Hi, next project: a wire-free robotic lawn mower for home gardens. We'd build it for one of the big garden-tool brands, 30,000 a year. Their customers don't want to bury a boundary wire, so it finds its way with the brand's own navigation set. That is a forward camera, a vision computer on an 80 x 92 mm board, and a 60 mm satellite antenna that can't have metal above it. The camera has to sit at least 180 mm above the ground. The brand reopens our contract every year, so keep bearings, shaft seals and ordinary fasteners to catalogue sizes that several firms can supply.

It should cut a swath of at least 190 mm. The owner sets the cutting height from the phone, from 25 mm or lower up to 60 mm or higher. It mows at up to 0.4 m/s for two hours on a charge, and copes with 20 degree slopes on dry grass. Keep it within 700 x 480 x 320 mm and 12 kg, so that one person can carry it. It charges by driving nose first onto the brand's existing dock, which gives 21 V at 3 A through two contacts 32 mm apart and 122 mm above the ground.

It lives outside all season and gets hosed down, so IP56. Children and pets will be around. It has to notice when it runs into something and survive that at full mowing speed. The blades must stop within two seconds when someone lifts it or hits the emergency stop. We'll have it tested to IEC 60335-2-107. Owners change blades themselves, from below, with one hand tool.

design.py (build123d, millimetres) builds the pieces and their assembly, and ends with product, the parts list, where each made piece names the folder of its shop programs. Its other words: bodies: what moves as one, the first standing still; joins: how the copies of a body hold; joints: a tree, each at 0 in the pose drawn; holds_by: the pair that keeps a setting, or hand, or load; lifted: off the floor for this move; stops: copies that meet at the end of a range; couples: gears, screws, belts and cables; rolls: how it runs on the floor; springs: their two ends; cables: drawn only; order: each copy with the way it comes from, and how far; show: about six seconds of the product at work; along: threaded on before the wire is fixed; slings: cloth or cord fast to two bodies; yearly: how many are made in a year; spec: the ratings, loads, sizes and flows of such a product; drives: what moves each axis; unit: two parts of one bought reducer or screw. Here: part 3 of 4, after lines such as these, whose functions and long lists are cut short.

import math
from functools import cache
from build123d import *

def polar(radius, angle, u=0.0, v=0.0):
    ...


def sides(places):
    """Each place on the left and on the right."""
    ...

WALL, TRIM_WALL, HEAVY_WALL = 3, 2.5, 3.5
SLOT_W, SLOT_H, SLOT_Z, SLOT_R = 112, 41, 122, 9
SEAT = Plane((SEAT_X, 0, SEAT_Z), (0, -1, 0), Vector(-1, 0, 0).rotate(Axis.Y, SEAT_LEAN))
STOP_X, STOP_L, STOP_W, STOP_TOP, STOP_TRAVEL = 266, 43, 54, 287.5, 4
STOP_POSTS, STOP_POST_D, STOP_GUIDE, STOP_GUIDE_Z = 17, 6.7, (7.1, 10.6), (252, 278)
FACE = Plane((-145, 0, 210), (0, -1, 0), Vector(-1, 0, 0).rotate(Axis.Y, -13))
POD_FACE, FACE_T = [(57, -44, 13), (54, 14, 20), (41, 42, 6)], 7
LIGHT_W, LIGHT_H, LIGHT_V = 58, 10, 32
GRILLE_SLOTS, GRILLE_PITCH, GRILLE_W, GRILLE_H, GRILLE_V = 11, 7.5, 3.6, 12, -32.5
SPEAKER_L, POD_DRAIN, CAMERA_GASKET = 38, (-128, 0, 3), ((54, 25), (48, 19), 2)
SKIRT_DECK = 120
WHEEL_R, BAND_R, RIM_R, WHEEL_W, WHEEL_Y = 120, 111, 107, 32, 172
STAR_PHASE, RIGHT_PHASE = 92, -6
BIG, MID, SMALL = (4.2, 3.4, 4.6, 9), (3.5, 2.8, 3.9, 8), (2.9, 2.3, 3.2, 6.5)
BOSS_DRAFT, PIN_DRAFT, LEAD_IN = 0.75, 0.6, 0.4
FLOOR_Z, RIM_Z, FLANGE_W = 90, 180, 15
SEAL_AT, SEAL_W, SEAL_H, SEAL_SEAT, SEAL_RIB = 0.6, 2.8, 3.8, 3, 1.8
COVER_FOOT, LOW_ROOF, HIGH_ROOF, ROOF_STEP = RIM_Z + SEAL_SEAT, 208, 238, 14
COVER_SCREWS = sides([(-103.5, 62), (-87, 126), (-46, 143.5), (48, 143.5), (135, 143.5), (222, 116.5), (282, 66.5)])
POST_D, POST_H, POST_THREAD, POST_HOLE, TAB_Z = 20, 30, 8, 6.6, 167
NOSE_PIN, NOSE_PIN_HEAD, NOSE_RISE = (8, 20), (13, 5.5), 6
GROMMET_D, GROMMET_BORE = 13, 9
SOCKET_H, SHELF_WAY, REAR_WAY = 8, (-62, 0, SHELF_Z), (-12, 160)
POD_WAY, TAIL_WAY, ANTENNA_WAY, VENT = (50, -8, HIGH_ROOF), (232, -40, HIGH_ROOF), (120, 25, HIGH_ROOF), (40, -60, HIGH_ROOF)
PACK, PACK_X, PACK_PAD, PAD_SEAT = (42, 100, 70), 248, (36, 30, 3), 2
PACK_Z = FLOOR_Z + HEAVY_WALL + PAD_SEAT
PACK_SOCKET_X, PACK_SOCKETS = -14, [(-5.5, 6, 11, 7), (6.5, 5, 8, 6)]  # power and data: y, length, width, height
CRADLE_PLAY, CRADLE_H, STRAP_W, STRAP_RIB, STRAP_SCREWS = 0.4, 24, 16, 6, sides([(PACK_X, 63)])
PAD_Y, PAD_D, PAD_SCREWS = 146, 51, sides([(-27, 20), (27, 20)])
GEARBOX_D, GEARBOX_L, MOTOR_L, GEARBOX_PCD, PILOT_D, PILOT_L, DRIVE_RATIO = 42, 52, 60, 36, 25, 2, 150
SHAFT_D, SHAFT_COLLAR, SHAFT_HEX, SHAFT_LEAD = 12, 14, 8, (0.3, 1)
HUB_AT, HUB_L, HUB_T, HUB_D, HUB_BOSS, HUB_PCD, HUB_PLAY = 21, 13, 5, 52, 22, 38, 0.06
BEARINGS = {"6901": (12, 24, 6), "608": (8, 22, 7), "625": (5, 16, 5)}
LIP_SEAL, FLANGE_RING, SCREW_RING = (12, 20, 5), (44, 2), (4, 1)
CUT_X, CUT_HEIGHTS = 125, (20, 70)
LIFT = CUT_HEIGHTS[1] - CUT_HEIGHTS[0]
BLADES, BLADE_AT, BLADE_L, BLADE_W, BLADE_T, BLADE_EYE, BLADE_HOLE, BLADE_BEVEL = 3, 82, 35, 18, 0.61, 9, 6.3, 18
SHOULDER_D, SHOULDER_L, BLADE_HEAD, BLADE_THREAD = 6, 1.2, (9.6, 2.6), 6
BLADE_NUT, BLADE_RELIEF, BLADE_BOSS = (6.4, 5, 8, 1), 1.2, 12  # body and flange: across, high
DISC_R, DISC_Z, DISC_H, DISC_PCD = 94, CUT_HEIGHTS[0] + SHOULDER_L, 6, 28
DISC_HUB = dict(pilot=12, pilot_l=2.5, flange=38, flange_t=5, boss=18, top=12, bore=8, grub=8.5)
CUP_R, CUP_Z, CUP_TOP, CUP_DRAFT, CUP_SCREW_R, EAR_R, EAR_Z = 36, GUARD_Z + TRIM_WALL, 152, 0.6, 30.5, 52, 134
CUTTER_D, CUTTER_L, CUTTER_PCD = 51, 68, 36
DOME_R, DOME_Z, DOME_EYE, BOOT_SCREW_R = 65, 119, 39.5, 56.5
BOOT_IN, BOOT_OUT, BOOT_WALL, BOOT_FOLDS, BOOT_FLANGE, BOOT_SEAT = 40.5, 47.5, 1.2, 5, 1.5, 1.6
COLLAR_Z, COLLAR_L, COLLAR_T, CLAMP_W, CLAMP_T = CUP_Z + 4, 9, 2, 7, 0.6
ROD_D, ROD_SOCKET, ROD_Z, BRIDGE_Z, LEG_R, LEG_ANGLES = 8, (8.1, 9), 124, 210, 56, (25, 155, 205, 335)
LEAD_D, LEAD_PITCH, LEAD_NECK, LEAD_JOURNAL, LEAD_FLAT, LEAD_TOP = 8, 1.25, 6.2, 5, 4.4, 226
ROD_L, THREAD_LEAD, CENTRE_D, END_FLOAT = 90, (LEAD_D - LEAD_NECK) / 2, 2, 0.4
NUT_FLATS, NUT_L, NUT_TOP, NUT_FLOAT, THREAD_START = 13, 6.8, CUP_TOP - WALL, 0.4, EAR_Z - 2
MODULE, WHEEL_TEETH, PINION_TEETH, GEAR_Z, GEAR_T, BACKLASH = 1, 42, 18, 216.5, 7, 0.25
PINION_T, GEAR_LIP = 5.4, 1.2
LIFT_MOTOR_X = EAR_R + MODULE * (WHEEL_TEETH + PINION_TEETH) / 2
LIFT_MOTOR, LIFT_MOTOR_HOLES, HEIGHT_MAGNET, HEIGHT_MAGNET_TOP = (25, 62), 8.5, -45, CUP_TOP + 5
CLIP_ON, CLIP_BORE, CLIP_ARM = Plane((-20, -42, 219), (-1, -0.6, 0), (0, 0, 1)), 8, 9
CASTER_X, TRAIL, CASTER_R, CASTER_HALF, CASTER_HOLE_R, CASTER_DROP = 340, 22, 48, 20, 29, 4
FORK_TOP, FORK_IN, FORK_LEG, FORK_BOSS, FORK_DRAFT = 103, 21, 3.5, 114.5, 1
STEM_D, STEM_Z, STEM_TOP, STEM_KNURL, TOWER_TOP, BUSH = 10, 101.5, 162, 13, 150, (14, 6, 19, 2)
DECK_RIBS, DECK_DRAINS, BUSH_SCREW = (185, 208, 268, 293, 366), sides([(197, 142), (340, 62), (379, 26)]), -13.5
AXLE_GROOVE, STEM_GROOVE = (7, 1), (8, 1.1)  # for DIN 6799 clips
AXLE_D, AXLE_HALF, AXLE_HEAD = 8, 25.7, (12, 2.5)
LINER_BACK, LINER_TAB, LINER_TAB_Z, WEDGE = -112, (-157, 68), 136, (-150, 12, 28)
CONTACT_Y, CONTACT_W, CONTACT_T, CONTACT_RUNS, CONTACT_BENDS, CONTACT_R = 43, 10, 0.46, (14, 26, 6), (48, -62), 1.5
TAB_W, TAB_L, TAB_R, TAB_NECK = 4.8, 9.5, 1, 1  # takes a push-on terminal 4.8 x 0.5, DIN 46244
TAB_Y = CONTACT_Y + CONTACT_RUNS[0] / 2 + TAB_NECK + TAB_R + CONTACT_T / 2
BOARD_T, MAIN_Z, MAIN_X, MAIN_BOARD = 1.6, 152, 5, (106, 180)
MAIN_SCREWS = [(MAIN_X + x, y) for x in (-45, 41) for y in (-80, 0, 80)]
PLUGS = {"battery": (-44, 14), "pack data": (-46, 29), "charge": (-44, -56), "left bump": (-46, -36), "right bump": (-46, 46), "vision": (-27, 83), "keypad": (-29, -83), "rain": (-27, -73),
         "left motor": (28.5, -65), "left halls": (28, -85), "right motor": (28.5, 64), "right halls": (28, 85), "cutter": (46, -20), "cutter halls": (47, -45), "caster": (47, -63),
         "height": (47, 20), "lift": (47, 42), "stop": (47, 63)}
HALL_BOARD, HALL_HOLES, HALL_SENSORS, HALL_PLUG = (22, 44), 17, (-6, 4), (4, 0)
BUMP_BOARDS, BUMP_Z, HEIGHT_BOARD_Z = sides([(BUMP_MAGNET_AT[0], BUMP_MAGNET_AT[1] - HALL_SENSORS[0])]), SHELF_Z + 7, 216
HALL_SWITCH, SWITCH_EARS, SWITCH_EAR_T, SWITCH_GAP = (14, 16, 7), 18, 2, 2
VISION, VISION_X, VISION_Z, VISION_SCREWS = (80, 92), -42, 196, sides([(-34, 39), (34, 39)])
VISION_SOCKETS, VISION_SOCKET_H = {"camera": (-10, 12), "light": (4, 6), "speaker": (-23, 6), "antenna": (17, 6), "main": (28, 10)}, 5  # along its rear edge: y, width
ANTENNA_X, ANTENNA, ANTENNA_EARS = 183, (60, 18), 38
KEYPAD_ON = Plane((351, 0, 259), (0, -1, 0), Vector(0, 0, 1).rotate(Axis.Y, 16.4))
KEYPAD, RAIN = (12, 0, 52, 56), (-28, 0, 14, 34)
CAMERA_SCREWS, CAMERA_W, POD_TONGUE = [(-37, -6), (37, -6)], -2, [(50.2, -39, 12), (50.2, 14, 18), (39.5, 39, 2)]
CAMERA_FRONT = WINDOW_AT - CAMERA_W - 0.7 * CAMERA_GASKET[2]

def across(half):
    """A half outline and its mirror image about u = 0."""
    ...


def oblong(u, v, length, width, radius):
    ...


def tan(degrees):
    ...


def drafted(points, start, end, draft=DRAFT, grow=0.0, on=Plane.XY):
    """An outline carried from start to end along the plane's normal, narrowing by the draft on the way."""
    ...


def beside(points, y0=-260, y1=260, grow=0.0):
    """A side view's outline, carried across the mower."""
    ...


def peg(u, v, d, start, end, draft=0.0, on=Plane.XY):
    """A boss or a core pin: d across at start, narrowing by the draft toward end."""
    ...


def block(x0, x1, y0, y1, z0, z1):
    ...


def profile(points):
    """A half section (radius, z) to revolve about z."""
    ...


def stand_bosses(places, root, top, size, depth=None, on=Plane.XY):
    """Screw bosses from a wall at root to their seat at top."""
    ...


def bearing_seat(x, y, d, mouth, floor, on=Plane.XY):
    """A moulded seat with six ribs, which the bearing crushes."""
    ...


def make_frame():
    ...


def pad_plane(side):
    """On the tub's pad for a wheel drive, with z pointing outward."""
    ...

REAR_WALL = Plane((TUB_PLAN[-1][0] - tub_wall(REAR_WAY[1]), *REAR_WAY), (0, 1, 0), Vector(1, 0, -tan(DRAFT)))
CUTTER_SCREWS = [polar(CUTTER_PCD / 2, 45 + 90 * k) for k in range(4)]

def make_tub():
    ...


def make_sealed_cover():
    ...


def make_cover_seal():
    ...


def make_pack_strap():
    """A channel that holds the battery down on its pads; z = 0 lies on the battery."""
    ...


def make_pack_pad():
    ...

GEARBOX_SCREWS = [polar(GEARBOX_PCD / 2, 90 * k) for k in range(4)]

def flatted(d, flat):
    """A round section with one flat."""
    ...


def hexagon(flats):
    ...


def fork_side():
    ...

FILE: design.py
def fork_legs(inset):
    """Seen along x: the room that crown and legs enclose, or their outside."""
    half = FORK_IN + FORK_LEG - inset
    return drafted(across([(half + (FORK_TOP - 20) * tan(FORK_DRAFT), 20), (half, FORK_TOP - inset, 6 - inset)]), -40, 60, 0, on=Plane.YZ)


def fork(drilled):
    with BuildPart() as part:
        add(fork_legs(0) & beside(fork_side()))
        add(fork_legs(FORK_LEG), mode=Mode.SUBTRACT)
        add(peg(0, 0, STEM_D + 7, FORK_BOSS, FORK_TOP, -1))
        for turn in (0, 90, 270):
            add(drafted(oblong(12, 0, 12, 2.4, 0.4), FORK_TOP - 1, FORK_TOP + 7, 1.5).rotate(Axis.Z, turn))
        add(make_caster_stem(), mode=Mode.SUBTRACT)
        if drilled:
            add(peg(TRAIL, CASTER_R, AXLE_D + 0.1, -40, 40, on=Plane.XZ), mode=Mode.SUBTRACT)
    return part.part


@cache
def make_caster_fork():
    """Under the skirt."""
    return fork(True)


def shell_outside(inset=0.0):
    return [(0, -inset), (CASTER_R - inset, -inset), (CASTER_R - 1 - inset, CASTER_HALF - 1 - inset, 13 - inset), (16, CASTER_HALF - inset), (0, CASTER_HALF - inset)]

SHELL_SCREWS, SHELL_PILOTS = [(0, -CASTER_HOLE_R), (0, CASTER_HOLE_R)], [(-CASTER_HOLE_R, 0), (CASTER_HOLE_R, 0)]


@cache
def make_caster_shell():
    """One half of the caster's wheel; the other is the same, turned by a quarter."""
    _, seat, width = BEARINGS["608"]
    with BuildPart() as shell:
        revolve(profile(shell_outside()), Axis.Z)
        revolve(profile(shell_outside(WALL)), Axis.Z, mode=Mode.SUBTRACT)
        add([peg(0, 0, seat + 4, 0, CASTER_HALF - 2, -1)] + [peg(x, y, 11, 0, CASTER_HALF - 2.5, -1) for x, y in SHELL_SCREWS])
        stand_bosses(SHELL_PILOTS, CASTER_HALF - WALL, 0, SMALL, 15.5)
        add(peg(0, 0, seat - 3, CASTER_HALF, 0, 0.6), mode=Mode.SUBTRACT)
        bearing_seat(0, 0, seat, CASTER_HALF, CASTER_HALF - width)
        add([hole for x, y in SHELL_SCREWS for hole in (peg(x, y, 7, CASTER_HALF, WALL, 1), peg(x, y, SMALL[2], 0, 5))], mode=Mode.SUBTRACT)
    return shell.part


@cache
def make_caster_bush():
    """z = 0 is the flange's seat; a screw through its ear holds it."""
    d, length, flange, t = BUSH
    bore = STEM_D / 2 + 0.2
    with BuildPart() as bush:
        with BuildSketch():
            Circle(flange / 2)
            SlotCenterPoint((BUSH_SCREW / 2, 0), (BUSH_SCREW, 0), SMALL[3] + 0.5)
            with Locations((BUSH_SCREW, 0)):
                Circle(SMALL[2] / 2, mode=Mode.SUBTRACT)
        extrude(amount=-t)
        revolve(profile([(0, 0), (d / 2 - 0.05, 0), (d / 2 - 0.1, length - 1), (d / 2 - 0.5, length), (0, length)]), Axis.Z)
        add(peg(0, 0, 2 * bore, -t, length, PIN_DRAFT), mode=Mode.SUBTRACT)
    return bush.part


STEM_CLIP = TOWER_TOP + BUSH[3] + CASTER_DROP


def clip_groove(r, z, d, width):
    return [(r, z), (d / 2, z), (d / 2, z + width), (r, z + width)]


@cache
def make_caster_stem():
    r = STEM_D / 2
    with BuildPart() as stem:
        revolve(profile([(0, STEM_Z), (r - 0.6, STEM_Z), (r, STEM_Z + 0.6), *clip_groove(r, STEM_CLIP, *STEM_GROOVE), (r, STEM_TOP - 0.6), (r - 0.6, STEM_TOP),
                         (3.05, STEM_TOP), (3.05, STEM_TOP - 3), (0, STEM_TOP - 3)]), Axis.Z)
    return stem.part


@cache
def make_caster_axle():
    (d, t), r, groove = AXLE_HEAD, AXLE_D / 2 - 0.02, AXLE_HALF + 0.1
    with BuildPart() as axle:
        revolve(profile([(0, -AXLE_HALF - t), (d / 2, -AXLE_HALF - t, 0.5), (d / 2, -AXLE_HALF), (r, -AXLE_HALF), *clip_groove(r, groove, *AXLE_GROOVE), (r, groove + 2.5), (r - 0.5, groove + 3), (0, groove + 3)]), Axis.Z)
    return axle.part


# ---------------------------------------------------------------- boards

def bare_board(size, holes):
    with BuildPart() as board:
        with BuildSketch():
            RectangleRounded(*size, 2)
            with Locations(*holes):
                Circle(SMALL[2] / 2, mode=Mode.SUBTRACT)
        extrude(amount=BOARD_T)
    return board.part


@cache
def make_main_board():
    return bare_board(MAIN_BOARD, [(x - MAIN_X, y) for x, y in MAIN_SCREWS])


@cache
def make_hall_board():
    return bare_board(HALL_BOARD, sides([(0, HALL_HOLES)]))



def turned(points):
    with BuildPart() as part:
        revolve(profile(points), Axis.Z)
    return part.part


def ring(bore, outside, thickness):
    return turned([(bore / 2, 0), (outside / 2, 0), (outside / 2, thickness), (bore / 2, thickness)])


def pan_screw(d, length, head, high, point):
    with BuildPart() as screw:
        revolve(profile([(0, -length), (d * (0.1 if point > 1 else 0.39), -length), (d / 2, point - length), (d / 2, 0), (head / 2, 0), (head / 2, high * 0.55), (head * 0.33, high), (0, high)]), Axis.Z)
        with BuildSketch(Plane.XY.offset(high)):
            Rectangle(d, d / 4)
            Rectangle(d / 4, d)
        extrude(amount=-high / 2, mode=Mode.SUBTRACT)
    return screw.part


@cache
def make_tapping_screw(d, length):
    return pan_screw(d, length, 1.9 * d, 0.83 * d, 0.8 * d)


@cache
def make_machine_screw(d, length):
    """ISO 7045."""
    head, high = {3: (5.6, 2.4), 4: (8, 3.1), 5: (9.5, 3.7), 6: (12, 4.6)}[d]
    return pan_screw(d, length, head, high, 0.12 * d)


def socket_screw(points, top, flats):
    with BuildPart() as screw:
        revolve(profile(points), Axis.Z)
        with BuildSketch(Plane.XY.offset(top)):
            RegularPolygon(flats / 2, 6, major_radius=False)
        extrude(amount=-2, mode=Mode.SUBTRACT)
    return screw.part


@cache
def make_cap_screw():
    """ISO 4762 M4x10."""
    return socket_screw([(0, -10), (1.55, -10), (2, -9.5), (2, 0), (3.5, 0), (3.5, 3.6), (3.15, 4), (0, 4)], 4, 3)


@cache
def make_set_screw():
    """ISO 4026 M4x5."""
    return socket_screw([(0, -5), (1.55, -5), (2, -4.5), (2, 0), (0, 0)], 0, 2)


@cache
def make_nose_pin():
    """A shoulder screw; z = 0 is its shoulder."""
    (d, length), (head, high) = NOSE_PIN, NOSE_PIN_HEAD
    thread, top = POST_THREAD - 1, length + high
    return socket_screw([(0, -thread), (2.4, -thread), (3, 0.6 - thread), (3, 0), (d / 2, 0), (d / 2, length), (head / 2, length), (head / 2, top - 0.5), (head / 2 - 0.5, top), (0, top)], top, 4)


@cache
def make_nut(locking):
    """M8: ISO 7040, or else ISO 4032."""
    with BuildPart() as nut:
        extrude(hexagon(NUT_FLATS), NUT_L)
        if locking:
            add(peg(0, 0, NUT_FLATS * 0.94, NUT_L, 9.2, 15))
        Hole(8 / 2)
    return nut.part


@cache
def make_blade_nut():
    """A knurled insert with its flange on top of the disc; the blade screw's shoulder bears on its lower end, which is relieved for the thread's run-out."""
    d, length, flange, t = BLADE_NUT
    return turned([(2.1, 0), (d / 2, 0), (d / 2, length), (flange / 2, length), (flange / 2, length + t), (2, length + t), (2, BLADE_RELIEF), (2.1, BLADE_RELIEF)])


@cache
def make_washer(d):
    """ISO 7089."""
    return ring(*{5: (5.3, 10, 1), 8: (8.4, 16, 1.6), 10: (10.5, 20, 2)}[d])


@cache
def make_e_clip(groove):
    """DIN 6799."""
    outside, t = {4: (9, 0.7), 7: (14, 0.9), 8: (16, 1)}[groove]
    with BuildPart() as clip:
        with BuildSketch():
            Circle(outside / 2)
            Circle(groove / 2, mode=Mode.SUBTRACT)
            with Locations((outside / 2, 0)):
                Rectangle(outside, groove * 0.84, mode=Mode.SUBTRACT)
        extrude(amount=t)
    return clip.part


@cache
def make_bearing_ring(name, outer):
    bore, outside, width = BEARINGS[name]
    parting = bore + 0.32 * (outside - bore)
    return ring(parting + 0.1, outside, width) if outer else ring(bore, parting, width)


@cache
def make_o_ring(bore, cord):
    with BuildPart() as seal:
        Torus((bore + cord) / 2, cord / 2)
    return seal.part


@cache
def make_boot_clamp():
    """Drawn closed, with its ear pinched."""
    bore = 2 * (CUP_R + COLLAR_T - 0.45)
    with BuildPart() as clamp:
        add(ring(bore, bore + 2 * CLAMP_T, CLAMP_W))
        add(block(bore / 2 + 0.2, bore / 2 + 3.4, -4, 4, 0, CLAMP_W))
    return clamp.part


@cache
def make_lip_seal():
    bore, outside, width = (v / 2 for v in LIP_SEAL)
    return turned([(outside, 0), (outside, 2 * width), (bore + 0.8, 2 * width), (bore, 1.6), (bore, 1), (bore + 1.4, 1), (bore + 1.8, 3.6), (outside - 1.2, 3.6), (outside - 1.2, 0)])


@cache
def make_magnet(d, high):
    return turned([(0, 0), (d / 2, 0), (d / 2, high), (0, high)])


@cache
def make_guide_rod():
    """ISO 2338 8x90."""
    r = ROD_D / 2
    return turned([(0, 0), (r - 0.4, 0), (r, 1.5), (r, ROD_L - 1.5), (r - 0.4, ROD_L), (0, ROD_L)])


@cache
def make_rubber_post():
    r, deep = POST_D / 2, POST_THREAD
    return turned([(3, 0), (r, 0), (r, 3), (r - 2.5, POST_H / 2, 25), (r, POST_H - 3), (r, POST_H), (3, POST_H), (3, POST_H - deep), (0, POST_H - deep), (0, deep), (3, deep)])


@cache
def make_cable_clip():
    """A P-clip with its loop along x, and its screw hole along z."""
    with BuildPart() as clip:
        add([peg(0, CLIP_BORE / 2 + 1, CLIP_BORE + 2, -4, 4, on=Plane.YZ), block(-4, 4, 0, CLIP_ARM + 4, 0, 2)])
        add([peg(0, CLIP_BORE / 2 + 1, CLIP_BORE, -4, 4, on=Plane.YZ), peg(0, CLIP_ARM, SMALL[2], 0, 2)], mode=Mode.SUBTRACT)
    return clip.part


@cache
def make_grommet():
    r = GROMMET_D / 2
    return turned([(0, 2), (r + 2, 2, 1), (r + 2, 0), (r + 0.4, 0), (r + 0.4, -4.5), (r - 0.8, -6), (GROMMET_BORE / 2, -6), (GROMMET_BORE / 2, 1), (0, 1)])


@cache
def make_socket():
    """It sits in its hole like a grommet; the key in its mouth clocks the plug."""
    r, bore = GROMMET_D / 2, GROMMET_BORE / 2
    with BuildPart() as socket:
        revolve(profile([(0, 2), (bore, 2), (bore, SOCKET_H), (r, SOCKET_H), (r, 2), (r + 2, 2), (r + 2, 0), (r + 0.7, 0), (r + 0.7, -4.5), (r - 0.8, -6), (0, -6)]), Axis.Z)
        add(block(bore - 1, bore + 0.5, -0.8, 0.8, 2, SOCKET_H - 1))
    return socket.part


@cache
def make_vent():
    r = GROMMET_D / 2
    return turned([(0, 4), (r + 2, 4, 2), (r + 2, 0), (r + 0.4, 0), (r + 0.4, -4.5), (r - 0.8, -6), (3, -6), (3, 2), (0, 2)])


@cache
def make_gearbox_case():
    """Ring gear and output face of the size 42 gearbox; z = 0 is its face."""
    r, bore = GEARBOX_D / 2, SHAFT_COLLAR / 2 + 0.1
    with BuildPart() as case:
        revolve(profile([(bore, PILOT_L), (PILOT_D / 2 - 0.02, PILOT_L), (PILOT_D / 2 - 0.02, 0), (r, 0), (r, -GEARBOX_L), (r - 4, -GEARBOX_L), (r - 4, -12), (bore, -12)]), Axis.Z)
        add(peg(0, 0, SHAFT_D + 9, PILOT_L - 0.5, PILOT_L), mode=Mode.SUBTRACT)
        add([peg(x, y, 4, 0, -9) for x, y in GEARBOX_SCREWS], mode=Mode.SUBTRACT)
    return case.part


@cache
def make_gearbox_output():
    """The planet carriers and the output shaft, with the bearing's collar, a lead-in for bearing and seal, the hub's hexagon and an M8 end."""
    end, r, (step, ramp) = HUB_AT + HUB_L - 0.4, SHAFT_D / 2, SHAFT_LEAD
    with BuildPart() as output:
        revolve(profile([(0, HUB_AT), (r - step, HUB_AT), (r, HUB_AT - ramp), (r, PILOT_L), (SHAFT_COLLAR / 2, PILOT_L), (SHAFT_COLLAR / 2, -12.1), (GEARBOX_D / 2 - 4.5, -12.1),
                         (GEARBOX_D / 2 - 4.5, 1 - GEARBOX_L), (4.3, 1 - GEARBOX_L), (4.3, 11 - GEARBOX_L), (0, 11 - GEARBOX_L)]), Axis.Z)
        extrude(Plane.XY.offset(HUB_AT) * hexagon(SHAFT_HEX), end - HUB_AT)
        add(peg(0, 0, 8, end, end + 13))
    return output.part


def motor_case(d, length, shaft, pilot=(0, 0)):
    """A motor's can with its stator; z = 0 is its face."""
    r, boss = d / 2, max(pilot[0] / 2, shaft / 2 + 1)
    face = [(shaft / 2 + 0.05, pilot[1]), (boss, pilot[1]), (boss, 0)] if pilot[1] else [(shaft / 2 + 0.05, 0)]
    return [*face, (r, 0), (r, -length, 2), (0, -length), (0, 6 - length), (0.52 * r, 6 - length), (0.52 * r, -8), (shaft / 2 + 0.05, -8)]


def motor_rotor(d, length, shaft):
    """A motor's magnet rotor and its shaft up to the face."""
    return [(shaft / 2, -8.1), (0.25 * d, -8.1), (0.25 * d, 6.1 - length), (0, 6.1 - length)]


@cache
def make_drive_stator():
    return turned(motor_case(GEARBOX_D, MOTOR_L, 5))


@cache
def make_drive_rotor():
    """With the sun pinion."""
    return turned([(0, 10), (4, 10), (4, 2), (2.5, 2), *motor_rotor(GEARBOX_D, MOTOR_L, 5)])


@cache
def make_cutter_stator():
    with BuildPart() as motor:
        revolve(profile(motor_case(CUTTER_D, CUTTER_L, DISC_HUB["bore"], (22, 2))), Axis.Z)
        add([peg(x, y, 4, 0, -7) for x, y in CUTTER_SCREWS], mode=Mode.SUBTRACT)
    return motor.part


@cache
def make_cutter_rotor():
    """The flat ends short of the shaft's end, so that a slack set screw can't let the disc drop."""
    r, end = DISC_HUB["bore"] / 2 - 0.01, CUP_Z + WALL - DISC_Z - 1
    with BuildPart() as rotor:
        revolve(profile([(0, end), (r, end), *motor_rotor(CUTTER_D, CUTTER_L, 2 * r)]), Axis.Z)
        add(block(3.5, 5, -4, 4, 3, 8.6), mode=Mode.SUBTRACT)
    return rotor.part


@cache
def make_lift_stator():
    with BuildPart() as motor:
        revolve(profile(motor_case(*LIFT_MOTOR, 4, (7, 2.5))), Axis.Z)
        add([peg(0, side * LIFT_MOTOR_HOLES, 3, 0, -6) for side in (-1, 1)], mode=Mode.SUBTRACT)
    return motor.part


@cache
def make_lift_rotor():
    with BuildPart() as rotor:
        revolve(profile([(0, GEAR_Z - BRIDGE_Z), (2, GEAR_Z - BRIDGE_Z), *motor_rotor(*LIFT_MOTOR, 4)]), Axis.Z)
        extrude(Plane.XY.offset(GEAR_Z - BRIDGE_Z) * flatted(4, 3.5), PINION_T)
    return rotor.part


def slab(length, width, high, radius):
    with BuildPart() as part:
        with BuildSketch():
            RectangleRounded(length, width, radius)
        extrude(amount=high)
    return part.part


@cache
def make_battery():
    with BuildPart() as pack:
        add(slab(*PACK, 9))
        fillet(pack.edges().group_by(Axis.Z)[-1], 2)
        add([Pos(PACK_SOCKET_X, y, PACK[2]) * slab(*size, 1) for y, *size in PACK_SOCKETS])
    return pack.part


@cache
def make_hall_switch():
    """z = 0 is the face toward the magnet."""
    with BuildPart() as switch:
        add([slab(*HALL_SWITCH, 2), slab(2 * SWITCH_EARS + 8, 8, SWITCH_EAR_T, 3.9)])
        with Locations((-SWITCH_EARS, 0), (SWITCH_EARS, 0)):
            Hole(SMALL[2] / 2)
    return switch.part


@cache
def make_camera():
    """z = 0 is the face of its mounting plate."""
    with BuildPart() as camera:
        add(Pos(0, 0, -2) * slab(2 * CAMERA_SCREWS[1][0] + 9, 22, 2, 4))
        add([Pos(0, 0, -11) * slab(56, 22, 9, 2), slab(*CAMERA_GASKET[0], CAMERA_FRONT, 2)])
        for u, d in ((13, 14), (-6, 8)):
            add(peg(u, 0, d, CAMERA_FRONT, CAMERA_FRONT + 0.8))
            add(peg(u, 0, d - 3, CAMERA_FRONT + 0.8, CAMERA_FRONT - 0.4, 45), mode=Mode.SUBTRACT)
        add(Pos(-18, 0, CAMERA_FRONT) * slab(8, 14, 0.6, 1))
        with Locations(*CAMERA_SCREWS):
            Hole(SMALL[2] / 2)
    return camera.part


@cache
def make_vision_computer():
    """z = 0 is its board's face; the finned heat spreader and the sockets, which face the rear, hang below."""
    with BuildPart() as computer:
        add([Pos(0, 0, -BOARD_T) * slab(*VISION, BOARD_T, 3), Pos(0, 0, -5.6) * slab(56, 66, 4, 2)])
        with BuildSketch(Plane.XY.offset(-5.6)):
            with GridLocations(6, 0, 9, 1):
                Rectangle(2, 62)
        extrude(amount=-8)
        for y, width in VISION_SOCKETS.values():
            add(block(VISION[0] / 2 - 8, VISION[0] / 2, y - width / 2, y + width / 2, -BOARD_T, -BOARD_T - VISION_SOCKET_H))
        with Locations(*VISION_SCREWS):
            Hole(SMALL[2] / 2)
    return computer.part


@cache
def make_antenna():
    d, high = ANTENNA
    with BuildPart() as antenna:
        revolve(profile([(0, 0), (d / 2, 0), (d / 2 - 1, high, 5), (0, high)]), Axis.Z)
        add(slab(12, 2 * ANTENNA_EARS + 12, 2.5, 5.9))
        with Locations(*sides([(0, ANTENNA_EARS)])):
            Hole(MID[2] / 2)
    return antenna.part


@cache
def make_keypad():
    with BuildPart() as keypad:
        add(slab(*KEYPAD[2:], 1.2, 4))
        with BuildSketch(Plane.XY.offset(1.2)):
            with Locations((0, -13)), GridLocations(15, 12, 3, 2):
                RectangleRounded(11, 8, 2)
            with Locations((0, 13)):
                RectangleRounded(38, 18, 1)
        extrude(amount=0.5)
    return keypad.part


@cache
def make_rain_sensor():
    with BuildPart() as sensor:
        add(slab(*RAIN[2:], 2, 4))
        add([peg(0, v, 4, 2, 3.5) for v in (-4, 4)])
    return sensor.part


# ---------------------------------------------------------------- where things stand

FLIP = Rot(180, 0, 0)
LEFT, RIGHT = -1, 1
WHEEL_NAMES = ((1, LEFT, "left"), (2, RIGHT, "right"))
CUTTER, CASTER = Pos(CUT_X, 0, 0), Pos(CASTER_X, 0, 0)
CASTER_HUB = Pos(CASTER_X + TRAIL, 0, CASTER_R)
DISC_TOP, DOME_SEAT = DISC_Z + WALL, DOME_Z - BOOT_SEAT - WALL
LIFT_MOTOR_AT = CUTTER * Pos(LIFT_MOTOR_X, 0, BRIDGE_Z)
HEIGHT_BOARD_X = CUT_X + HEIGHT_MAGNET - HALL_SENSORS[0]
HALL_BOARDS = [*(Pos(x, y, BUMP_Z) * Rot(0, 0, math.copysign(90, y)) for x, y in BUMP_BOARDS), Pos(HEIGHT_BOARD_X, 0, HEIGHT_BOARD_Z)]
STOP_SWITCH, CASTER_SWITCH = Pos(STOP_X, 0, STOP_GUIDE_Z[0] + SWITCH_GAP), Pos(CASTER_X, 0, STEM_TOP + SWITCH_GAP) * Rot(0, 0, 90)
BUSHES = [CASTER * Pos(0, 0, SKIRT_DECK - WALL / 2), CASTER * Pos(0, 0, TOWER_TOP) * FLIP]
CONTACTS = [Plane((LINER_BACK - TRIM_WALL, side * CONTACT_Y, SLOT_Z), (0, -side, 0), (-1, 0, 0)).location for side in (LEFT, RIGHT)]
SOCKETS = {"charge": Pos(*SHELF_WAY) * FLIP, "caster": REAR_WALL.location, "pod": Pos(*POD_WAY), "tail": Pos(*TAIL_WAY)}
SHELLS = [CASTER_HUB * Rot(90, 0, 0), CASTER_HUB * Rot(-90, 0, 90)]


def drive(side, z=0.0):
    """On a wheel drive's axis, z outside the tub's pad."""
    return pad_plane(side).offset(z).location


def wheel(side, z=0.0, turn=0.0):
    return drive(side, WHEEL_Y - PAD_Y + z) * Rot(0, 0, -side * (turn + RIGHT_PHASE * (side == RIGHT)))


def at_blade(k, z):
    return CUTTER * Rot(0, 0, k * 360 / BLADES) * Pos(BLADE_AT, 0, z)


def copies(piece, first, last=None):
    """The names of copies first to last of a piece."""
    return [f"{piece}-{k}" for k in range(first, (last or first) + 1)]


GREY, DARK, BLACK, LIGHT, GREEN = "#55575a plastic", "#37383a plastic", "#1c1d1f plastic", "#c4c7ca plastic", "#7cb21e plastic"
MADE = {
    "Frame": ("ASA", GREY), "Bumper strip": ("TPE", DARK), "Rear bumper": ("TPE", "#7d8083 plastic"), "Tail lens": ("PC", "#ededed plastic"),
    "Left panel": ("ASA", LIGHT), "Right panel": ("ASA", LIGHT), "Bonnet": ("ASA", GREY), "Stop button": ("ASA", "#d4202e plastic"), "Stop yoke": ("ASA", BLACK),
    "Stop spring": ("stainless steel 304", "stainless steel"),
    "Pod hood": ("ASA", GREY), "Pod face": ("ASA", DARK), "Surround": ("ASA", GREEN), "Window": ("PC", "clear"), "Light lens": ("PC", "#b9bbbd plastic"), "Camera gasket": ("foam", "black foam"),
    "Dock liner": ("PC-ABS", BLACK), "Contact": ("phosphor bronze", "nickel"), "Skirt": ("ASA", GREY), "Left insert": ("ASA", GREEN), "Right insert": ("ASA", GREEN),
    "Wheel body": ("PP", BLACK), "Tread": ("TPE", GREEN), "Wheel cover": ("ASA", "#424446 plastic"), "Star": ("ASA", "#aeb1b4 plastic"),
    "Tub": ("PC-ABS", BLACK), "Sealed cover": ("PC-ABS", BLACK), "Cover seal": ("silicone", "#e8e8e8 rubber"), "Pack strap": ("PP-GF30", BLACK), "Pack pad": ("foam", "black foam"),
    "Motor flange": ("aluminium A380", "aluminium"), "Wheel hub": ("sintered stainless steel", "stainless steel"),
    "Motor cup": ("PA6-GF30", DARK), "Boot": ("rubber EPDM", "black rubber"), "Boot ring": ("PP-GF30", BLACK), "Guard": ("PP-GF30", BLACK), "Disc": ("PA6-GF30", DARK),
    "Disc hub": ("aluminium 6061-T6", "aluminium"), "Blade": ("stainless steel 420", "stainless steel"), "Blade screw": ("stainless steel 304", "stainless steel"),
    "Bridge": ("PA6-GF30", DARK), "Lead screw": ("stainless steel 303", "stainless steel"),
    "Lift gear": ("acetal (POM)", "white plastic"), "Lift pinion": ("PA6", "#e6dfc8 plastic"),
    "Caster fork": ("PA6-GF30", BLACK), "Caster shell": ("PP", "#2a2b2d plastic"), "Caster bush": ("acetal (POM)", "white plastic"),
    "Caster stem": ("stainless steel 304", "stainless steel"), "Caster axle": ("stainless steel 304", "stainless steel"),
    "Main board": ("FR4", "green"), "Hall board": ("FR4", "green"),
}


def tapped(d, pitch, places, start, end, male=False):
    return [{"male": male, "d": d, "pitch": pitch, "from": [x, y, start], "to": [x, y, end]} for x, y in places]


def unit(name, finish, material, grams, **more):
    return {"bought": name, "finish": finish, "material": material, "grams": grams, **more}


def stainless(name):
    return {"bought": name, "finish": "stainless steel"}


GEARMOTOR = "brushless motor 18 V 30 W 6000 rpm with Hall sensors, on a planetary gearbox 42, 150:1, 4.5 Nm"
CUTTER_MOTOR = "brushless motor 51 x 68, 18 V 88 W 3000 rpm, with sealed ball bearings and Hall sensors"
LIFT_GEARMOTOR = "geared motor 25 x 62, 18 V 3.5 W 340 rpm 0.1 Nm, with encoder"
BOUGHT = {
    "Gearbox case": unit(GEARMOTOR, "steel", "steel", 240, threads=tapped(4, 0.7, GEARBOX_SCREWS, 0, -9)),
    "Gearbox output": unit(GEARMOTOR, "steel", "steel", 230, threads=tapped(8, 1.25, [(0, 0)], HUB_AT + HUB_L - 0.4, HUB_AT + HUB_L + 12.6, True)),
    "Drive stator": unit(GEARMOTOR, "black paint", "steel", 290), "Drive rotor": unit(GEARMOTOR, "steel", "steel", 100),
    "Cutter stator": unit(CUTTER_MOTOR, "black paint", "steel", 490, threads=tapped(4, 0.7, CUTTER_SCREWS, 0, -7)), "Cutter rotor": unit(CUTTER_MOTOR, "steel", "steel", 190),
    "Lift motor": unit(LIFT_GEARMOTOR, "steel", "steel", 80, threads=tapped(3, 0.5, sides([(0, LIFT_MOTOR_HOLES)]), 0, -6)), "Lift rotor": unit(LIFT_GEARMOTOR, "steel", "steel", 25),
    "Battery": unit("lithium-ion battery pack 18 V 7 Ah 126 Wh, ten 18650 cells of 3.5 Ah and 8 A, with protection board, thermistor and sockets", "#2456a4 plastic", "plastic", 735),
    "Camera": unit("waterproof camera module with two lenses and depth sensor, 5 V 1.5 W", DARK, "aluminium", 45),
    "Fill light": unit("potted LED strip module 5 V 1 W", "white plastic", "plastic", 3), "Speaker": unit("waterproof speaker 8 ohm 1 W", BLACK, "plastic", 5),
    "Vision computer": unit("vision computer module 5 V 5 W with heat spreader, RTK receiver, inertial unit, Wi-Fi and 4G", "aluminium", "aluminium", 150),
    "Antenna": unit("dual-band GNSS patch antenna 3.3 V, waterproof", "white plastic", "plastic", 110),
    "Keypad": unit("sealed membrane keypad with display and on/off key, 3.3 V", BLACK, "plastic", 10), "Rain sensor": unit("rain sensor with two stainless electrodes", BLACK, "plastic", 3),
    "Rubber post": unit("waisted rubber mount 20 x 30, 4 N/mm in shear, M6 inside at both ends", "black rubber", "rubber", 20,
                        threads=tapped(6, 1, [(0, 0)], 0, POST_THREAD) + tapped(6, 1, [(0, 0)], POST_H, POST_H - POST_THREAD)),
    "Nose pin": unit("shoulder screw 8 x 20 with M6 x 11 thread, cut to 7", "stainless steel", "stainless steel", 14, threads=tapped(6, 1, [(0, 0)], 0, 1 - POST_THREAD, True)),
    "Blade nut": unit("flanged knurled heat-set insert M4 x 6", "brass", "brass", 1, threads=tapped(4, 0.7, [(0, 0)], BLADE_RELIEF, BLADE_NUT[1] + BLADE_NUT[3])),
    "Lift nut": {"bought": "ISO4032 M8", "finish": "brass", "material": "brass"},
    "Hall switch": unit("potted two-channel Hall switch IP67, 3.3 V, outputs high above 45 mT, with moulded-on lead", BLACK, "plastic", 5),
    "Socket": unit("keyed sealed socket IP67 for a 13 hole, moulded on its leads", "black rubber", "rubber EPDM", 3),
    "Cable clip": unit("nylon P-clip 8", "white plastic", "plastic", 1),
    "Grommet": unit("sealing grommet IP67 for a 13 hole, moulded on its leads", "black rubber", "rubber EPDM", 1), "Vent": unit("pressure vent plug with PTFE membrane for a 13 hole", "black rubber", "rubber EPDM", 1),
    "Lip seal": unit("shaft seal 12 x 20 x 5", "black rubber", "rubber NBR", 3), "Motor ring": {"bought": "ORING 44x2"}, "Screw ring": {"bought": "ORING 4x1"},
    "Boot clamp": unit("stepless ear clamp 77 x 7", "stainless steel", "stainless steel", 9),
    "Small magnet": {"bought": "MAGNET 6x3"}, "Bump magnet": {"bought": "MAGNET 10x5"},  # NdFeB N42, plated
    **{f"{use} {part} ring": unit(f"sealed ball bearing {name}-2RS", "steel", "steel", share * grams)
       for use, name, grams in (("Wheel", "6901", 10), ("Caster", "608", 12), ("Lift", "625", 5)) for part, share in (("inner", 0.25), ("outer", 0.75))},
    **{name: stainless(size) for name, size in {
        "Cover screw": "TAPPING 4.2x16", "Skin screw": "TAPPING 4.2x16", "Nose screw": "TAPPING 4.2x19", "Skirt screw": "TAPPING 4.2x16", "Flange screw": "TAPPING 4.2x16",
        "Bridge screw": "TAPPING 3.5x13", "Boot screw": "TAPPING 3.5x13", "Guard screw": "TAPPING 3.5x13", "Liner screw": "TAPPING 3.5x13",
        "Button screw": "TAPPING 3.5x22", "Antenna screw": "TAPPING 3.5x13", "Caster screw": "TAPPING 2.9x13",
        "Board screw": "TAPPING 2.9x9.5", "Sensor screw": "TAPPING 2.9x9.5", "Vision screw": "TAPPING 2.9x9.5", "Camera screw": "TAPPING 2.9x9.5", "Contact screw": "TAPPING 2.9x9.5",
        "Bump screw": "TAPPING 2.9x6.5", "Switch screw": "TAPPING 2.9x9.5", "Strap screw": "TAPPING 2.9x9.5", "Bush screw": "TAPPING 2.9x9.5", "Clip screw": "TAPPING 2.9x9.5",
        # post screws, nose pins and blade screws come with a dry nylon locking patch: liquid compound would crack the tub's ears and the frame's tabs
        # the other machine screws and the set screw go in with thread-locking compound
        "Post screw": "ISO7045 M6x10", "Wheel screw": "ISO7045 M5x10", "Cutter screw": "ISO7045 M4x8", "Disc screw": "ISO7045 M4x8", "Lift motor screw": "ISO7045 M3x8",
        "Gearbox screw": "ISO4762 M4x10", "Set screw": "ISO4026 M4x5", "Wheel nut": "ISO7040 M8",
        "Wheel washer": "ISO7089 M8", "Seat washer": "ISO7089 M5", "Axle washer": "ISO7089 M8", "Stem washer": "ISO7089 M10",
        "Guide rod": "ISO2338 8x90", "Gear clip": "DIN6799 4", "Axle clip": "DIN6799 7", "Stem clip": "DIN6799 8"}.items()},
}
PLANNED_THREADS = {
    "Lead screw": tapped(LEAD_D, LEAD_PITCH, [(0, 0)], THREAD_START, CUP_TOP + LIFT, True),
    "Blade screw": tapped(4, 0.7, [(0, 0)], -SHOULDER_L - 0.7, -SHOULDER_L - BLADE_THREAD, True),
}


def put(names, way, travel=60):
    return {"put": [names] if isinstance(names, str) else names, "from": list(way), "travel": travel}


def group(name, first, *steps):
    return {"group": name, "steps": [{"put": [first] if isinstance(first, str) else first}, *steps]}


UP, DOWN, FRONT, REAR = (0, 0, 1), (0, 0, -1), (-1, 0, 0), (1, 0, 0)
FACE_OUT, FACE_IN = tuple(FACE.z_dir), tuple(-FACE.z_dir)


def bearing(use, k):
    return [f"{use} inner ring-{k}", f"{use} outer ring-{k}"]


def drive_steps(k, side):
    out, back = (0, side, 0), (0, -side, 0)
    # The gearmotor's maker presses the bearing on by its inner ring while the gearbox is open at the back, where an anvil backs the shaft, and then closes it with the motor.
    # The bearing slides into the flange
    return [group(f"gearmotor {k}", [f"Gearbox case-{k}", f"Gearbox output-{k}"], put(bearing("Wheel", k), out), put([f"Drive stator-{k}", f"Drive rotor-{k}"], back)),
            group(f"drive {k}", f"Motor flange-{k}", put(f"Lip seal-{k}", back), put(copies("Screw ring", 4 * k - 3, 4 * k), back), put(f"@gearmotor {k}", back, 80),
                  put(copies("Gearbox screw", 4 * k - 3, 4 * k), out), put(f"Motor ring-{k}", back, 130)),
            put(f"@drive {k}", out, 160), put(copies("Flange screw", 4 * k - 3, 4 * k), out)]


def wheel_steps(k, side):
    out = (0, side, 0)
    return [put(f"Wheel hub-{k}", out), put(f"Wheel washer-{k}", out), put(f"Wheel nut-{k}", out),
            group(f"wheel {k}", f"Wheel body-{k}", {"put": [f"Tread-{k}"], "in_place": "poured"}), put(f"@wheel {k}", out),
            put(copies("Seat washer", 3 * k - 2, 3 * k), out), put(copies("Wheel screw", 3 * k - 2, 3 * k), out),
            group(f"wheel cover {k}", f"Wheel cover-{k}", put(f"Star-{k}", out)), put(f"@wheel cover {k}", out)]


ORDER = [
    {"put": ["Tub-1"]}, put("Socket-1", DOWN), put("Socket-2", REAR_WALL.z_dir, 20), put(bearing("Lift", 1), UP, 100), put(copies("Guide rod", 1, 2), UP, 100),
    put(copies("Hall board", 1, 2), UP), put(copies("Bump screw", 1, 4), UP),
    group("cutter", "Motor cup-1", put("Lift nut-1", REAR, 25), put("Small magnet-1", UP), put("Motor ring-3", UP, 140), put(["Cutter stator-1", "Cutter rotor-1"], UP, 140), put(copies("Cutter screw", 1, 4), DOWN), put("Lead screw-1", UP, 100)),
    put("@cutter", UP, 200),  # with silicone grease on both rods and on the lead screw's thread
    group("bridge", "Bridge-1", put(bearing("Lift", 2), DOWN), put(["Lift motor-1", "Lift rotor-1"], DOWN), put(copies("Lift motor screw", 1, 2), UP), put("Lift pinion-1", UP)),
    put("@bridge", UP, 120), put(copies("Bridge screw", 1, 4), UP, 110), put("Lift gear-1", UP), put("Gear clip-1", FRONT, 15), put("Hall board-3", UP), put(copies("Sensor screw", 1, 2), UP),
    put("Cable clip-1", UP), put("Clip screw-1", UP),
    *drive_steps(1, LEFT), *drive_steps(2, RIGHT), put("Main board-1", UP), put(copies("Board screw", 1, 6), UP),
    put(copies("Rubber post", 3, 4), UP), put(copies("Post screw", 1, 2), DOWN),
    group("frame", "Frame-1", put("Bumper strip-1", FRONT), put("Rear bumper-1", REAR), put("Tail lens-1", REAR), put(copies("Rubber post", 1, 2), DOWN), put(copies("Post screw", 3, 4), UP)),
    {"put": ["@frame"], "path": [[0, 0, 1], [-18, 0, 0], [0, 0, 250]]}, put(copies("Post screw", 5, 6), UP), put(copies("Nose pin", 1, 2), DOWN),
    group("liner", "Dock liner-1", put(copies("Contact", 1, 2), FRONT, 80), put(copies("Contact screw", 1, 2), FRONT, 80), put(copies("Bump magnet", 1, 2), UP, 30)),
    put("@liner", DOWN, 100), put(copies("Liner screw", 1, 2), DOWN, 100),
    group("skirt", "Skirt-1", put("Left insert-1", (0, LEFT, 0)), put("Right insert-1", (0, RIGHT, 0)), put("Caster bush-1", DOWN), put("Caster bush-2", UP), put("Bush screw-1", DOWN), put("Bush screw-2", UP),
          group("caster", "Caster stem-1", put("Caster fork-1", DOWN), put("Small magnet-3", UP), put("Stem washer-1", UP),
                group("caster wheel", "Caster shell-1", put("Caster shell-2", (0, RIGHT, 0)), put(copies("Caster screw", 1, 2), (0, LEFT, 0)), put(copies("Caster screw", 3, 4), (0, RIGHT, 0)),
                      put(bearing("Caster", 1), (0, LEFT, 0)), put(bearing("Caster", 2), (0, RIGHT, 0))),
                put("@caster wheel", DOWN, 100), put(copies("Axle washer", 1, 2), DOWN), put("Caster axle-1", (0, LEFT, 0), 70), put("Axle clip-1", FRONT, 20)),
          put("@caster", DOWN, 120), put("Stem clip-1", FRONT, 16), put("Hall switch-2", UP), put(copies("Switch screw", 3, 4), UP)),
    put("@skirt", DOWN, 200), put(copies("Skirt screw", 1, 6), DOWN, 140),
    put(copies("Pack pad", 1, 2), UP, 100), put("Battery-1", UP, 140), put("Pack strap-1", UP), put(copies("Strap screw", 1, 2), UP),
    put("Cover seal-1", UP, 120),
    group("top", "Sealed cover-1", put(["Socket-3", "Socket-4", "Grommet-1", "Vent-1"], UP), put("Antenna-1", UP), put(copies("Antenna screw", 1, 2), UP),
          put("Vision computer-1", DOWN, 80), put(copies("Vision screw", 1, 4), DOWN, 80)),
    put("@top", UP, 160), put(copies("Cover screw", 1, 14), DOWN, 140),
    group("bonnet", "Bonnet-1", put("Hall switch-1", DOWN), put(copies("Switch screw", 1, 2), DOWN), put(copies("Stop spring", 1, 2), UP), put("Stop button-1", UP),
          group("yoke", "Stop yoke-1", put("Small magnet-2", UP)), put("@yoke", DOWN), put(copies("Button screw", 1, 2), DOWN), put(["Keypad-1", "Rain sensor-1"], KEYPAD_ON.z_dir), put("Pod hood-1", SEAT.z_dir),
          group("face", "Pod face-1", put("Surround-1", FACE_OUT), put(["Window-1", "Light lens-1"], FACE_OUT), put(["Fill light-1", "Speaker-1", "Camera gasket-1"], FACE_IN)),
          put("@face", FACE_OUT), {"put": ["Camera-1"], "path": [list(FACE.z_dir * -14), list(SEAT.z_dir * -80)]}, put(copies("Camera screw", 1, 2), FACE_IN)),
    put("@bonnet", UP, 120), put(["Left panel-1", "Right panel-1"], UP, 120), put(copies("Nose screw", 1, 4), DOWN, 140), put(copies("Skin screw", 1, 4), DOWN, 200),
    put("Boot-1", DOWN, 100), put("Boot ring-1", DOWN, 100), put(copies("Boot screw", 1, 4), DOWN, 100), put("Boot clamp-1", DOWN), put("Disc hub-1", DOWN), put("Set screw-1", FRONT, 20), put("Guard-1", DOWN), put(copies("Guard screw", 1, 4), DOWN),
    group("disc", "Disc-1", put(copies("Blade nut", 1, BLADES), UP)), put("@disc", DOWN), put(copies("Disc screw", 1, 3), DOWN), put(copies("Blade", 1, BLADES), DOWN), put(copies("Blade screw", 1, BLADES), DOWN),
    *wheel_steps(1, LEFT), *wheel_steps(2, RIGHT),
]

JOINS = [
    *([piece, "Frame-1", how] for piece, how in (("Bumper strip-1", "snap"), ("Rear bumper-1", "snap"), ("Tail lens-1", "glue"))),
    *([piece, "Pod face-1", how] for piece, how in (("Pod hood-1", "weld"), ("Surround-1", "weld"), ("Window-1", "glue"), ("Light lens-1", "glue"), ("Fill light-1", "glue"), ("Speaker-1", "glue"))),
    ["Pod hood-1", "Bonnet-1", "weld"], ["Keypad-1", "Bonnet-1", "glue"], ["Rain sensor-1", "Bonnet-1", "glue"], ["Left insert-1", "Skirt-1", "weld"], ["Right insert-1", "Skirt-1", "weld"],
    *([f"Small magnet-{k}", host, "glue"] for k, host in enumerate(("Motor cup-1", "Stop yoke-1", "Caster stem-1"), 1)),
    *([piece, "Tub-1", "press"] for piece in copies("Socket", 1, 2)), *([piece, "Sealed cover-1", "press"] for piece in (*copies("Socket", 3, 4), "Grommet-1", "Vent-1")),
    ["Camera gasket-1", "Window-1", "glue"], ["Boot clamp-1", "Boot-1", "clamp"], *([nut, "Disc-1", "press"] for nut in copies("Blade nut", 1, BLADES)),
    ["Lift pinion-1", "Lift rotor-1", "press"], ["Lift outer ring-1", "Tub-1", "press"], ["Lift outer ring-2", "Bridge-1", "press"], ["Caster fork-1", "Caster stem-1", "overmould"],
    # the wheel's bearing, k5 on the shaft, its lip seal and the blades' inserts are drawn at their nominal sizes
    *([f"{a}-{k}", f"{b}-{k}" if b not in ("Tub", "Dock liner") else f"{b}-1", how] for k in (1, 2) for a, b, how in (
        ("Tread", "Wheel body", "overmould"), ("Wheel cover", "Wheel body", "snap"), ("Star", "Wheel cover", "weld"), ("Lip seal", "Motor flange", "press"),
        ("Wheel inner ring", "Gearbox output", "press"), ("Caster outer ring", "Caster shell", "press"), ("Guide rod", "Tub", "press"), ("Bump magnet", "Dock liner", "glue"), ("Pack pad", "Tub", "glue"))),
]


def lead(d, finish, *places, on_cutter=0):
    """A cable through these places; the first on_cutter of them rise with the cutter."""
    points = [Vector(place) for place in places]
    runs = [(b - a).normalized() for a, b in zip(points, points[1:])]
    ways = [runs[0], *((a + b).normalized() for a, b in zip(runs, runs[1:])), runs[-1]]
    return {"d": d, "finish": finish, "through": [["cutter" if k < on_cutter else "chassis", list(point), list(way)] for k, (point, way) in enumerate(zip(points, ways))]}


def pair(d, finish, *places):
    """A sensor's lead as two strands side by side, d wide: the supply's cores, and the ground's and signals'."""
    points, aside, rows = [Vector(place) for place in places], Vector(0.3, 1, 0.1), []
    for k, point in enumerate(points):
        way = (points[min(k + 1, len(points) - 1)] - points[max(k - 1, 0)]).normalized()
        aside = (aside - way * aside.dot(way)).normalized()
        rows.append((point - aside * d / 4, point + aside * d / 4))
    return [lead(d / 2, colour, *strand) for colour, strand in zip((finish, BLACK), zip(*rows))]


def into(plug, dv=0.0):
    """Down into a socket of the main board."""
    u, v = PLUGS[plug]
    return [(MAIN_X + u, v + dv, MAIN_Z + BOARD_T + z) for z in (8, 2)]


def out_of(board):
    """Up from a Hall board's socket."""
    return [(HALL_BOARDS[board] * Pos(*HALL_PLUG, BOARD_T + z)).position for z in (2, 6)]


def at_socket(name, outside, u=0.0, v=0.0):
    """From a contact in a sealed socket's mouth: out along the plug's lead, or in along its own."""
    return [(SOCKETS[name] * Pos(u, v, z)).position for z in ((2, SOCKET_H + 3) if outside else (2, -6, -11))]


def at_vision(socket):
    """Forward into a socket of the vision computer."""
    return [(VISION_X + VISION[0] / 2 + x, VISION_SOCKETS[socket][0], VISION_Z - BOARD_T - VISION_SOCKET_H / 2) for x in (10, 0)]


def pod_leads(socket, d, v, w, dy, *way):
    """From a part behind the pod's face in a service loop to the roof's socket, and from its back to the vision computer."""
    loop = [(-84, dy, 216), (-68, 24 + dy, 215), (-42, 44 + dy, 217), (-24 - dy, 20, 220), (-34 - dy, -24, 219), (-16, -44 - dy, 226), (8, -34 - dy, 243), (34, -14 + dy, 254)]
    return [*pair(d, DARK, FACE.from_local_coords((-dy, v, w)), *way, *loop, *at_socket("pod", True, 0, dy)[::-1]),
            *pair(d, DARK, *at_socket("pod", False, 0, dy), (42, -9 + 2 * dy, 208), (26, -10 + 4 * dy, 194), *at_vision(socket))]


def tail_leads(d, at, start, plug, *way):
    """From a part in the bonnet in a service loop to the roof's socket, and from its back in another to the main board; at: its place in the bundle."""
    outside = [(338 + at, -8, 226), (346 + at, 20, 208), (330, 34 + at, 200), (322 - at, 8, 206), (322 - at, -18, 224), (296, -24 + at, 245), (262, -33 + at, 245), (243, -39 + at, 256)]
    inside = [(224, -52 + at, 210), (196, -84 + at, 204), (130, -112 + at, 202), (70, -114 + at, 200), (56 + at, -98, 198), (72, -84 - at, 196), (130, -84 - at, 190), (146 + at, -98, 186), (128, -114 + at, 184)]
    return [*pair(d, WHITE, *start, *outside, *at_socket("tail", True, 0, at)[::-1]), *pair(d, WHITE, *at_socket("tail", False, 0, at), *inside, *way, *into(plug))]


def charge_leads(side, finish):
    """From a push-on terminal on a contact's tab in a slack loop to the shelf's socket, and from its back to the main board."""
    y, dy, tip = side * TAB_Y, side * 1.6, LINER_BACK - TRIM_WALL + TAB_R + TAB_L
    return [lead(2.4, finish, (tip, y, SLOT_Z), (tip + 14, y, SLOT_Z), (-78, side * 48, 114), (-72, side * 34, 101), (-66, side * 14, 98), (-62, dy * 2, 108), *at_socket("charge", True, 0, -dy)[::-1]),
            lead(2.4, finish, *at_socket("charge", False, 0, -dy), (-62, dy - 6, 156), (-60, dy - 26, 168), (-48, dy - 52, 172), *into("charge", dy))]


def out_of_pack(socket):
    y, _, _, high = PACK_SOCKETS[socket]
    return [(PACK_X + PACK_SOCKET_X, y, PACK_Z + PACK[2] + high + z) for z in (0, 10)]


def cutter_lead(d, finish, radius, aside, *way):
    """In a coil inside the cup, which takes up the lift, and through the clip on the bridge."""
    coil = [(*polar(r, angle, CUT_X), z) for r, angle, z in ((radius - 6, 0, CUTTER_TOP), (radius - 5, 10, CUTTER_TOP + 12), (radius, 75, 135), (radius, 160, 147), (radius - 2, 255, 186), (radius, 280, 211))]
    clip = [CLIP_ON.from_local_coords((u, aside, z)) + Vector(CUT_X, 0, 0) for u, z in ((-17, 3.5), (-7, CLIP_BORE / 2 + 1), (7, CLIP_BORE / 2 + 1))]
    return lead(d, finish, *coil, *clip, *way, on_cutter=4)


# Supply rails
#   PACK    battery, 18 V (15 to 21), 10 A at full load, through a 15 A fuse; lead "battery"; its thermistor and data by lead "pack data"
#   DOCK    the dock's charger, 21 V 3 A, by both contacts and socket "charge", through a 5 A fuse, a diode, a shunt and a switch that the controller opens for a full, hot or cold pack
#   CHARGE  DOCK behind its diode, or else PACK through a second one; it feeds the power switch and +5V, so the dock starts the controller when the pack has cut out
#   VSW     CHARGE behind the power switch, which the keypad's on/off key or the dock closes and the controller holds; it feeds +12V and enables +5V. Off, the mower draws under 0.1 mA,
#           its relay is open, and it starts again only on its PIN
#   VM      PACK behind the 16 A stop relay, 9 A: all four motors, whose sum the controller limits to 15 A; charged through 47 ohms before the relay closes, and measured to find a welded contact
#   +12V    linear regulator, 0.2 A: gate drivers and the relay's coil
#   +5V     step-down converter, 3 A: vision computer (1.5 A with camera, light and speaker) and the motors' Hall sensors
#   +3V3    linear regulator, 0.3 A: controller, accelerometer, Hall boards and the lift's encoder; keypad and Hall switches, which lie outside the seal, through a resettable fuse
# Motors, sensors and stop; each of the motors' nine Hall inputs has a pull-up and a filter
#   wheel motors    1.7 A, 3.4 A peak: three 35 A half bridges each, leads "left motor" and "right motor"; their Hall sensors by "left halls" and "right halls"
#   cutting motor   4.9 A, 9.8 A peak: three 35 A half bridges, which also brake it, lead "cutter"; its Hall sensors by "cutter halls"
#   lift motor      0.3 A, limited to 0.4 A: H bridge DRV8871; motor and encoder by lead "lift"
#   Hall boards     two analogue inputs each, 1.65 V + 60 mV/mT, with the magnets' poles set so that the voltage rises as they near; "height" reads 6 mT at the top
#   collision       "left bump" and "right bump" read 10 mT on both sensors at rest; each mm that the magnets travel parts them by 1.2 mT: 3 mm under 20 N on the nose, 1.4 under 50 N on the tail
#   lift            at the nose, a rail or the slot: the same sensors rise to 24 mT (16 by one rail alone), and the controller brakes the disc when a pair is above 13, or if one loses its magnet;
#                   at the tail: Hall switch "caster", 90 mT on the ground and 21 lifted; tilt, or pitch that the wheels don't explain: the accelerometer
#   stop button     Hall switch by lead "stop", 90 mT at rest and 21 down, and off after 1.8 of the 4 mm. Either channel going low, by the button, a broken core or a lost magnet,
#                   clears its flip-flop, which holds the relay open whatever the controller does; the controller brakes the disc, and sets them again only on the keypad's start
#   keypad, rain    I2C and the on/off key by lead "keypad"; an analogue input by lead "rain"
#   camera, fill light, speaker and antenna plug into the vision computer, which has 5 V and a serial line by lead "vision"
# Leads from outside plug into four sealed sockets. Those to the bonnet let it rise 120, and those to the cover 150, before they are unplugged
RED, WHITE = "#b3261e plastic", "#d9d9d9 plastic"
CUTTER_TOP = CUP_Z + WALL + CUTTER_L
CABLES = [
    *pair(5.2, RED, *out_of_pack(0), (233, 12, 198), (226, 50, 194), (182, 104, 176), (110, 118, 168), (0, 119, 168), (-48, 112, 166), (-66, 72, 164), (-62, 34, 174), (-48, 16, 176), *into("battery")),
    *pair(2.4, WHITE, *out_of_pack(1), (232, 18, 190), (224, 50, 186), (180, 102, 170), (110, 118, 162), (0, 119, 162), (-44, 108, 161), (-58, 72, 162), (-50, 36, 170), *into("pack data")),
    *charge_leads(LEFT, RED), *charge_leads(RIGHT, BLACK),
    *(lead(4, BLACK, (0, side * 34, 126), (2, side * 22, 126), (16, side * 11, 126), (32, side * 20, 127), (36, side * 44, 129), (35, side * 86, 135), (35, side * 104, 154), (35, side * 97, 175), (34, side * 77, 179),
           *into(f"{name} motor")) for _, side, name in WHEEL_NAMES),
    *(lead(3, WHITE, (0, side * 34, 114), (2, side * 27, 114), (12, side * 21, 115), (24, side * 27, 117), (28, side * 46, 122), (26, side * 94, 134), (24, side * 112, 154), (27, side * 106, 171), (32, side * 91, 173),
           *into(f"{name} halls")) for _, side, name in WHEEL_NAMES),
    cutter_lead(4.5, BLACK, 21, 1.5, (74, -50, 220), (55, -34, 198), *into("cutter")),
    cutter_lead(3, WHITE, 13, -2.3, (76, -58, 218), (56, -52, 196), *into("cutter halls")),
    *pair(3.5, WHITE, (CUT_X + LIFT_MOTOR_X, 0, BRIDGE_Z - LIFT_MOTOR[1]), (207, 3, 137), (200, 28, 130), (172, 70, 138), (112, 84, 155), (74, 64, 176), (57, 47, 175), *into("lift")),
    *pair(2.4, WHITE, *out_of(0), (-62, -35, 160), (-49, -36, 169), *into("left bump")),
    *pair(2.4, WHITE, *out_of(1), (-62, 36, 160), (-49, 43, 169), *into("right bump")),
    *pair(2.4, WHITE, *out_of(2), (90, 10, 230), (84, 32, 228), (63, 38, 218), (53, 27, 195), *into("height")),
    *pair(2.4, WHITE, *((CASTER_SWITCH * Pos(0, 4, HALL_SWITCH[2] + z)).position for z in (0, 5)), (328, -4, 184), (316, -9, 170), (305, -12, 161), *at_socket("caster", True)[::-1]),
    *pair(2.4, WHITE, *at_socket("caster", False)[:2], (273, -16, 163), (271, -28, 171), (260, -42, 181), (232, -58, 178), (160, -88, 162), (92, -84, 168), (60, -69, 174), *into("caster")),
    *pair(3.5, WHITE, *at_vision("main")[::-1], (22, 42, 190), (12, 72, 190), (-30, 100, 190), (-70, 88, 188), (-80, 48, 178), (-80, -50, 174), (-70, -70, 176), (-62, -50, 178), (-70, 0, 176),
          (-68, 52, 178), (-42, 82, 180), (-26, 83, 173), *into("vision")),
    *pod_leads("camera", 3, 0, CAMERA_W - 11, 0, (-112, 0, 213)),
    *pod_leads("light", 1.4, LIGHT_V, FACE_T - TRIM_WALL - 2, 2.6, (-138, 3, 238), (-120, 3, 222), (-106, 3, 214)),
    *pod_leads("speaker", 1.4, GRILLE_V, FACE_T - TRIM_WALL - 4, -2.6, (-131, -3, 183), (-120, -3, 200), (-106, -3, 210)),
    lead(2, BLACK, (ANTENNA_X - 28.3, 9, 246), (138, 18, 252), (124, 24, 250), *((*ANTENNA_WAY[:2], HIGH_ROOF + z) for z in (2, -6)), (113, 32, 222), (80, 50, 222), (46, 42, 212), (26, 20, 195), *at_vision("antenna")),
    *tail_leads(2.4, -2.4, [KEYPAD_ON.from_local_coords((*KEYPAD[:2], -1.2)), (349, -12, 248)], "keypad", (60, -116, 186), (0, -108, 183), (-18, -90, 173)),
    *tail_leads(2, 0, [KEYPAD_ON.from_local_coords((*RAIN[:2], -1.2)), (349.5, 27, 249), (343, 8, 240)], "rain", (60, -112, 189), (0, -98, 186), (-18, -79, 174)),
    *tail_leads(2.4, 2.4, [(STOP_SWITCH * Pos(HALL_SWITCH[0] / 2 + x, y, 4)).position for x, y in ((0, 5), (8, 7))] + [(300, 8, 254), (326, 2, 244)], "stop", (70, -104, 180), (54, -70, 186), (48, 0, 188), (52, 50, 180)),
]

GEAR_RATIO = WHEEL_TEETH / PINION_TEETH

if __name__ == "__main__":
    BOTH = (LEFT, RIGHT)
    big, mid, small = make_tapping_screw(BIG[0], 16), make_tapping_screw(MID[0], 13), make_tapping_screw(SMALL[0], 9.5)
    assembly = Compound(children=[
        Location() * make_tub(),  # Tub-1
        Location() * make_sealed_cover(),  # Sealed cover-1
        Pos(0, 0, RIM_Z - (SEAL_H - SEAL_SEAT) / 2) * make_cover_seal(),  # Cover seal-1
        *[Pos(x, y, RIM_Z - WALL) * FLIP * big for x, y in COVER_SCREWS],  # Cover screw
        *[place * make_socket() for place in SOCKETS.values()],  # Socket
        Pos(*ANTENNA_WAY) * make_grommet(),  # Grommet-1
        Pos(*VENT) * make_vent(),  # Vent-1
        Pos(PACK_X, 0, PACK_Z) * make_battery(),  # Battery-1
        *[Pos(PACK_X, side * 30, PACK_Z - PAD_SEAT) * make_pack_pad() for side in BOTH],  # Pack pad
        Pos(PACK_X, 0, PACK_Z + PACK[2]) * make_pack_strap(),  # Pack strap-1
        *[Pos(x, y, PACK_Z + PACK[2] + WALL) * small for x, y in STRAP_SCREWS],  # Strap screw
        Pos(MAIN_X, 0, MAIN_Z) * make_main_board(),  # Main board-1
        *[Pos(x, y, MAIN_Z + BOARD_T) * small for x, y in MAIN_SCREWS],  # Board screw
        *[place * make_hall_board() for place in HALL_BOARDS],  # Hall board
        *[place * Pos(0, side * HALL_HOLES, BOARD_T) * make_tapping_screw(SMALL[0], 6.5) for place in HALL_BOARDS[:2] for side in BOTH],  # Bump screw
        *[HALL_BOARDS[2] * Pos(0, side * HALL_HOLES, BOARD_T) * small for side in BOTH],  # Sensor screw
        *[place * make_hall_switch() for place in (STOP_SWITCH, CASTER_SWITCH)],  # Hall switch
        *[STOP_SWITCH * Pos(side * SWITCH_EARS, 0, 0) * FLIP * small for side in BOTH],  # Switch screw
        *[CASTER_SWITCH * Pos(side * SWITCH_EARS, 0, SWITCH_EAR_T) * small for side in BOTH],  # Switch screw
        Pos(VISION_X, 0, VISION_Z) * make_vision_computer(),  # Vision computer-1
        *[Pos(VISION_X + x, y, VISION_Z - BOARD_T) * FLIP * small for x, y in VISION_SCREWS],  # Vision screw
        Pos(ANTENNA_X, 0, HIGH_ROOF) * make_antenna(),  # Antenna-1
        *[Pos(ANTENNA_X, side * ANTENNA_EARS, HIGH_ROOF + 2.5) * mid for side in BOTH],  # Antenna screw

        Location() * make_frame(),  # Frame-1
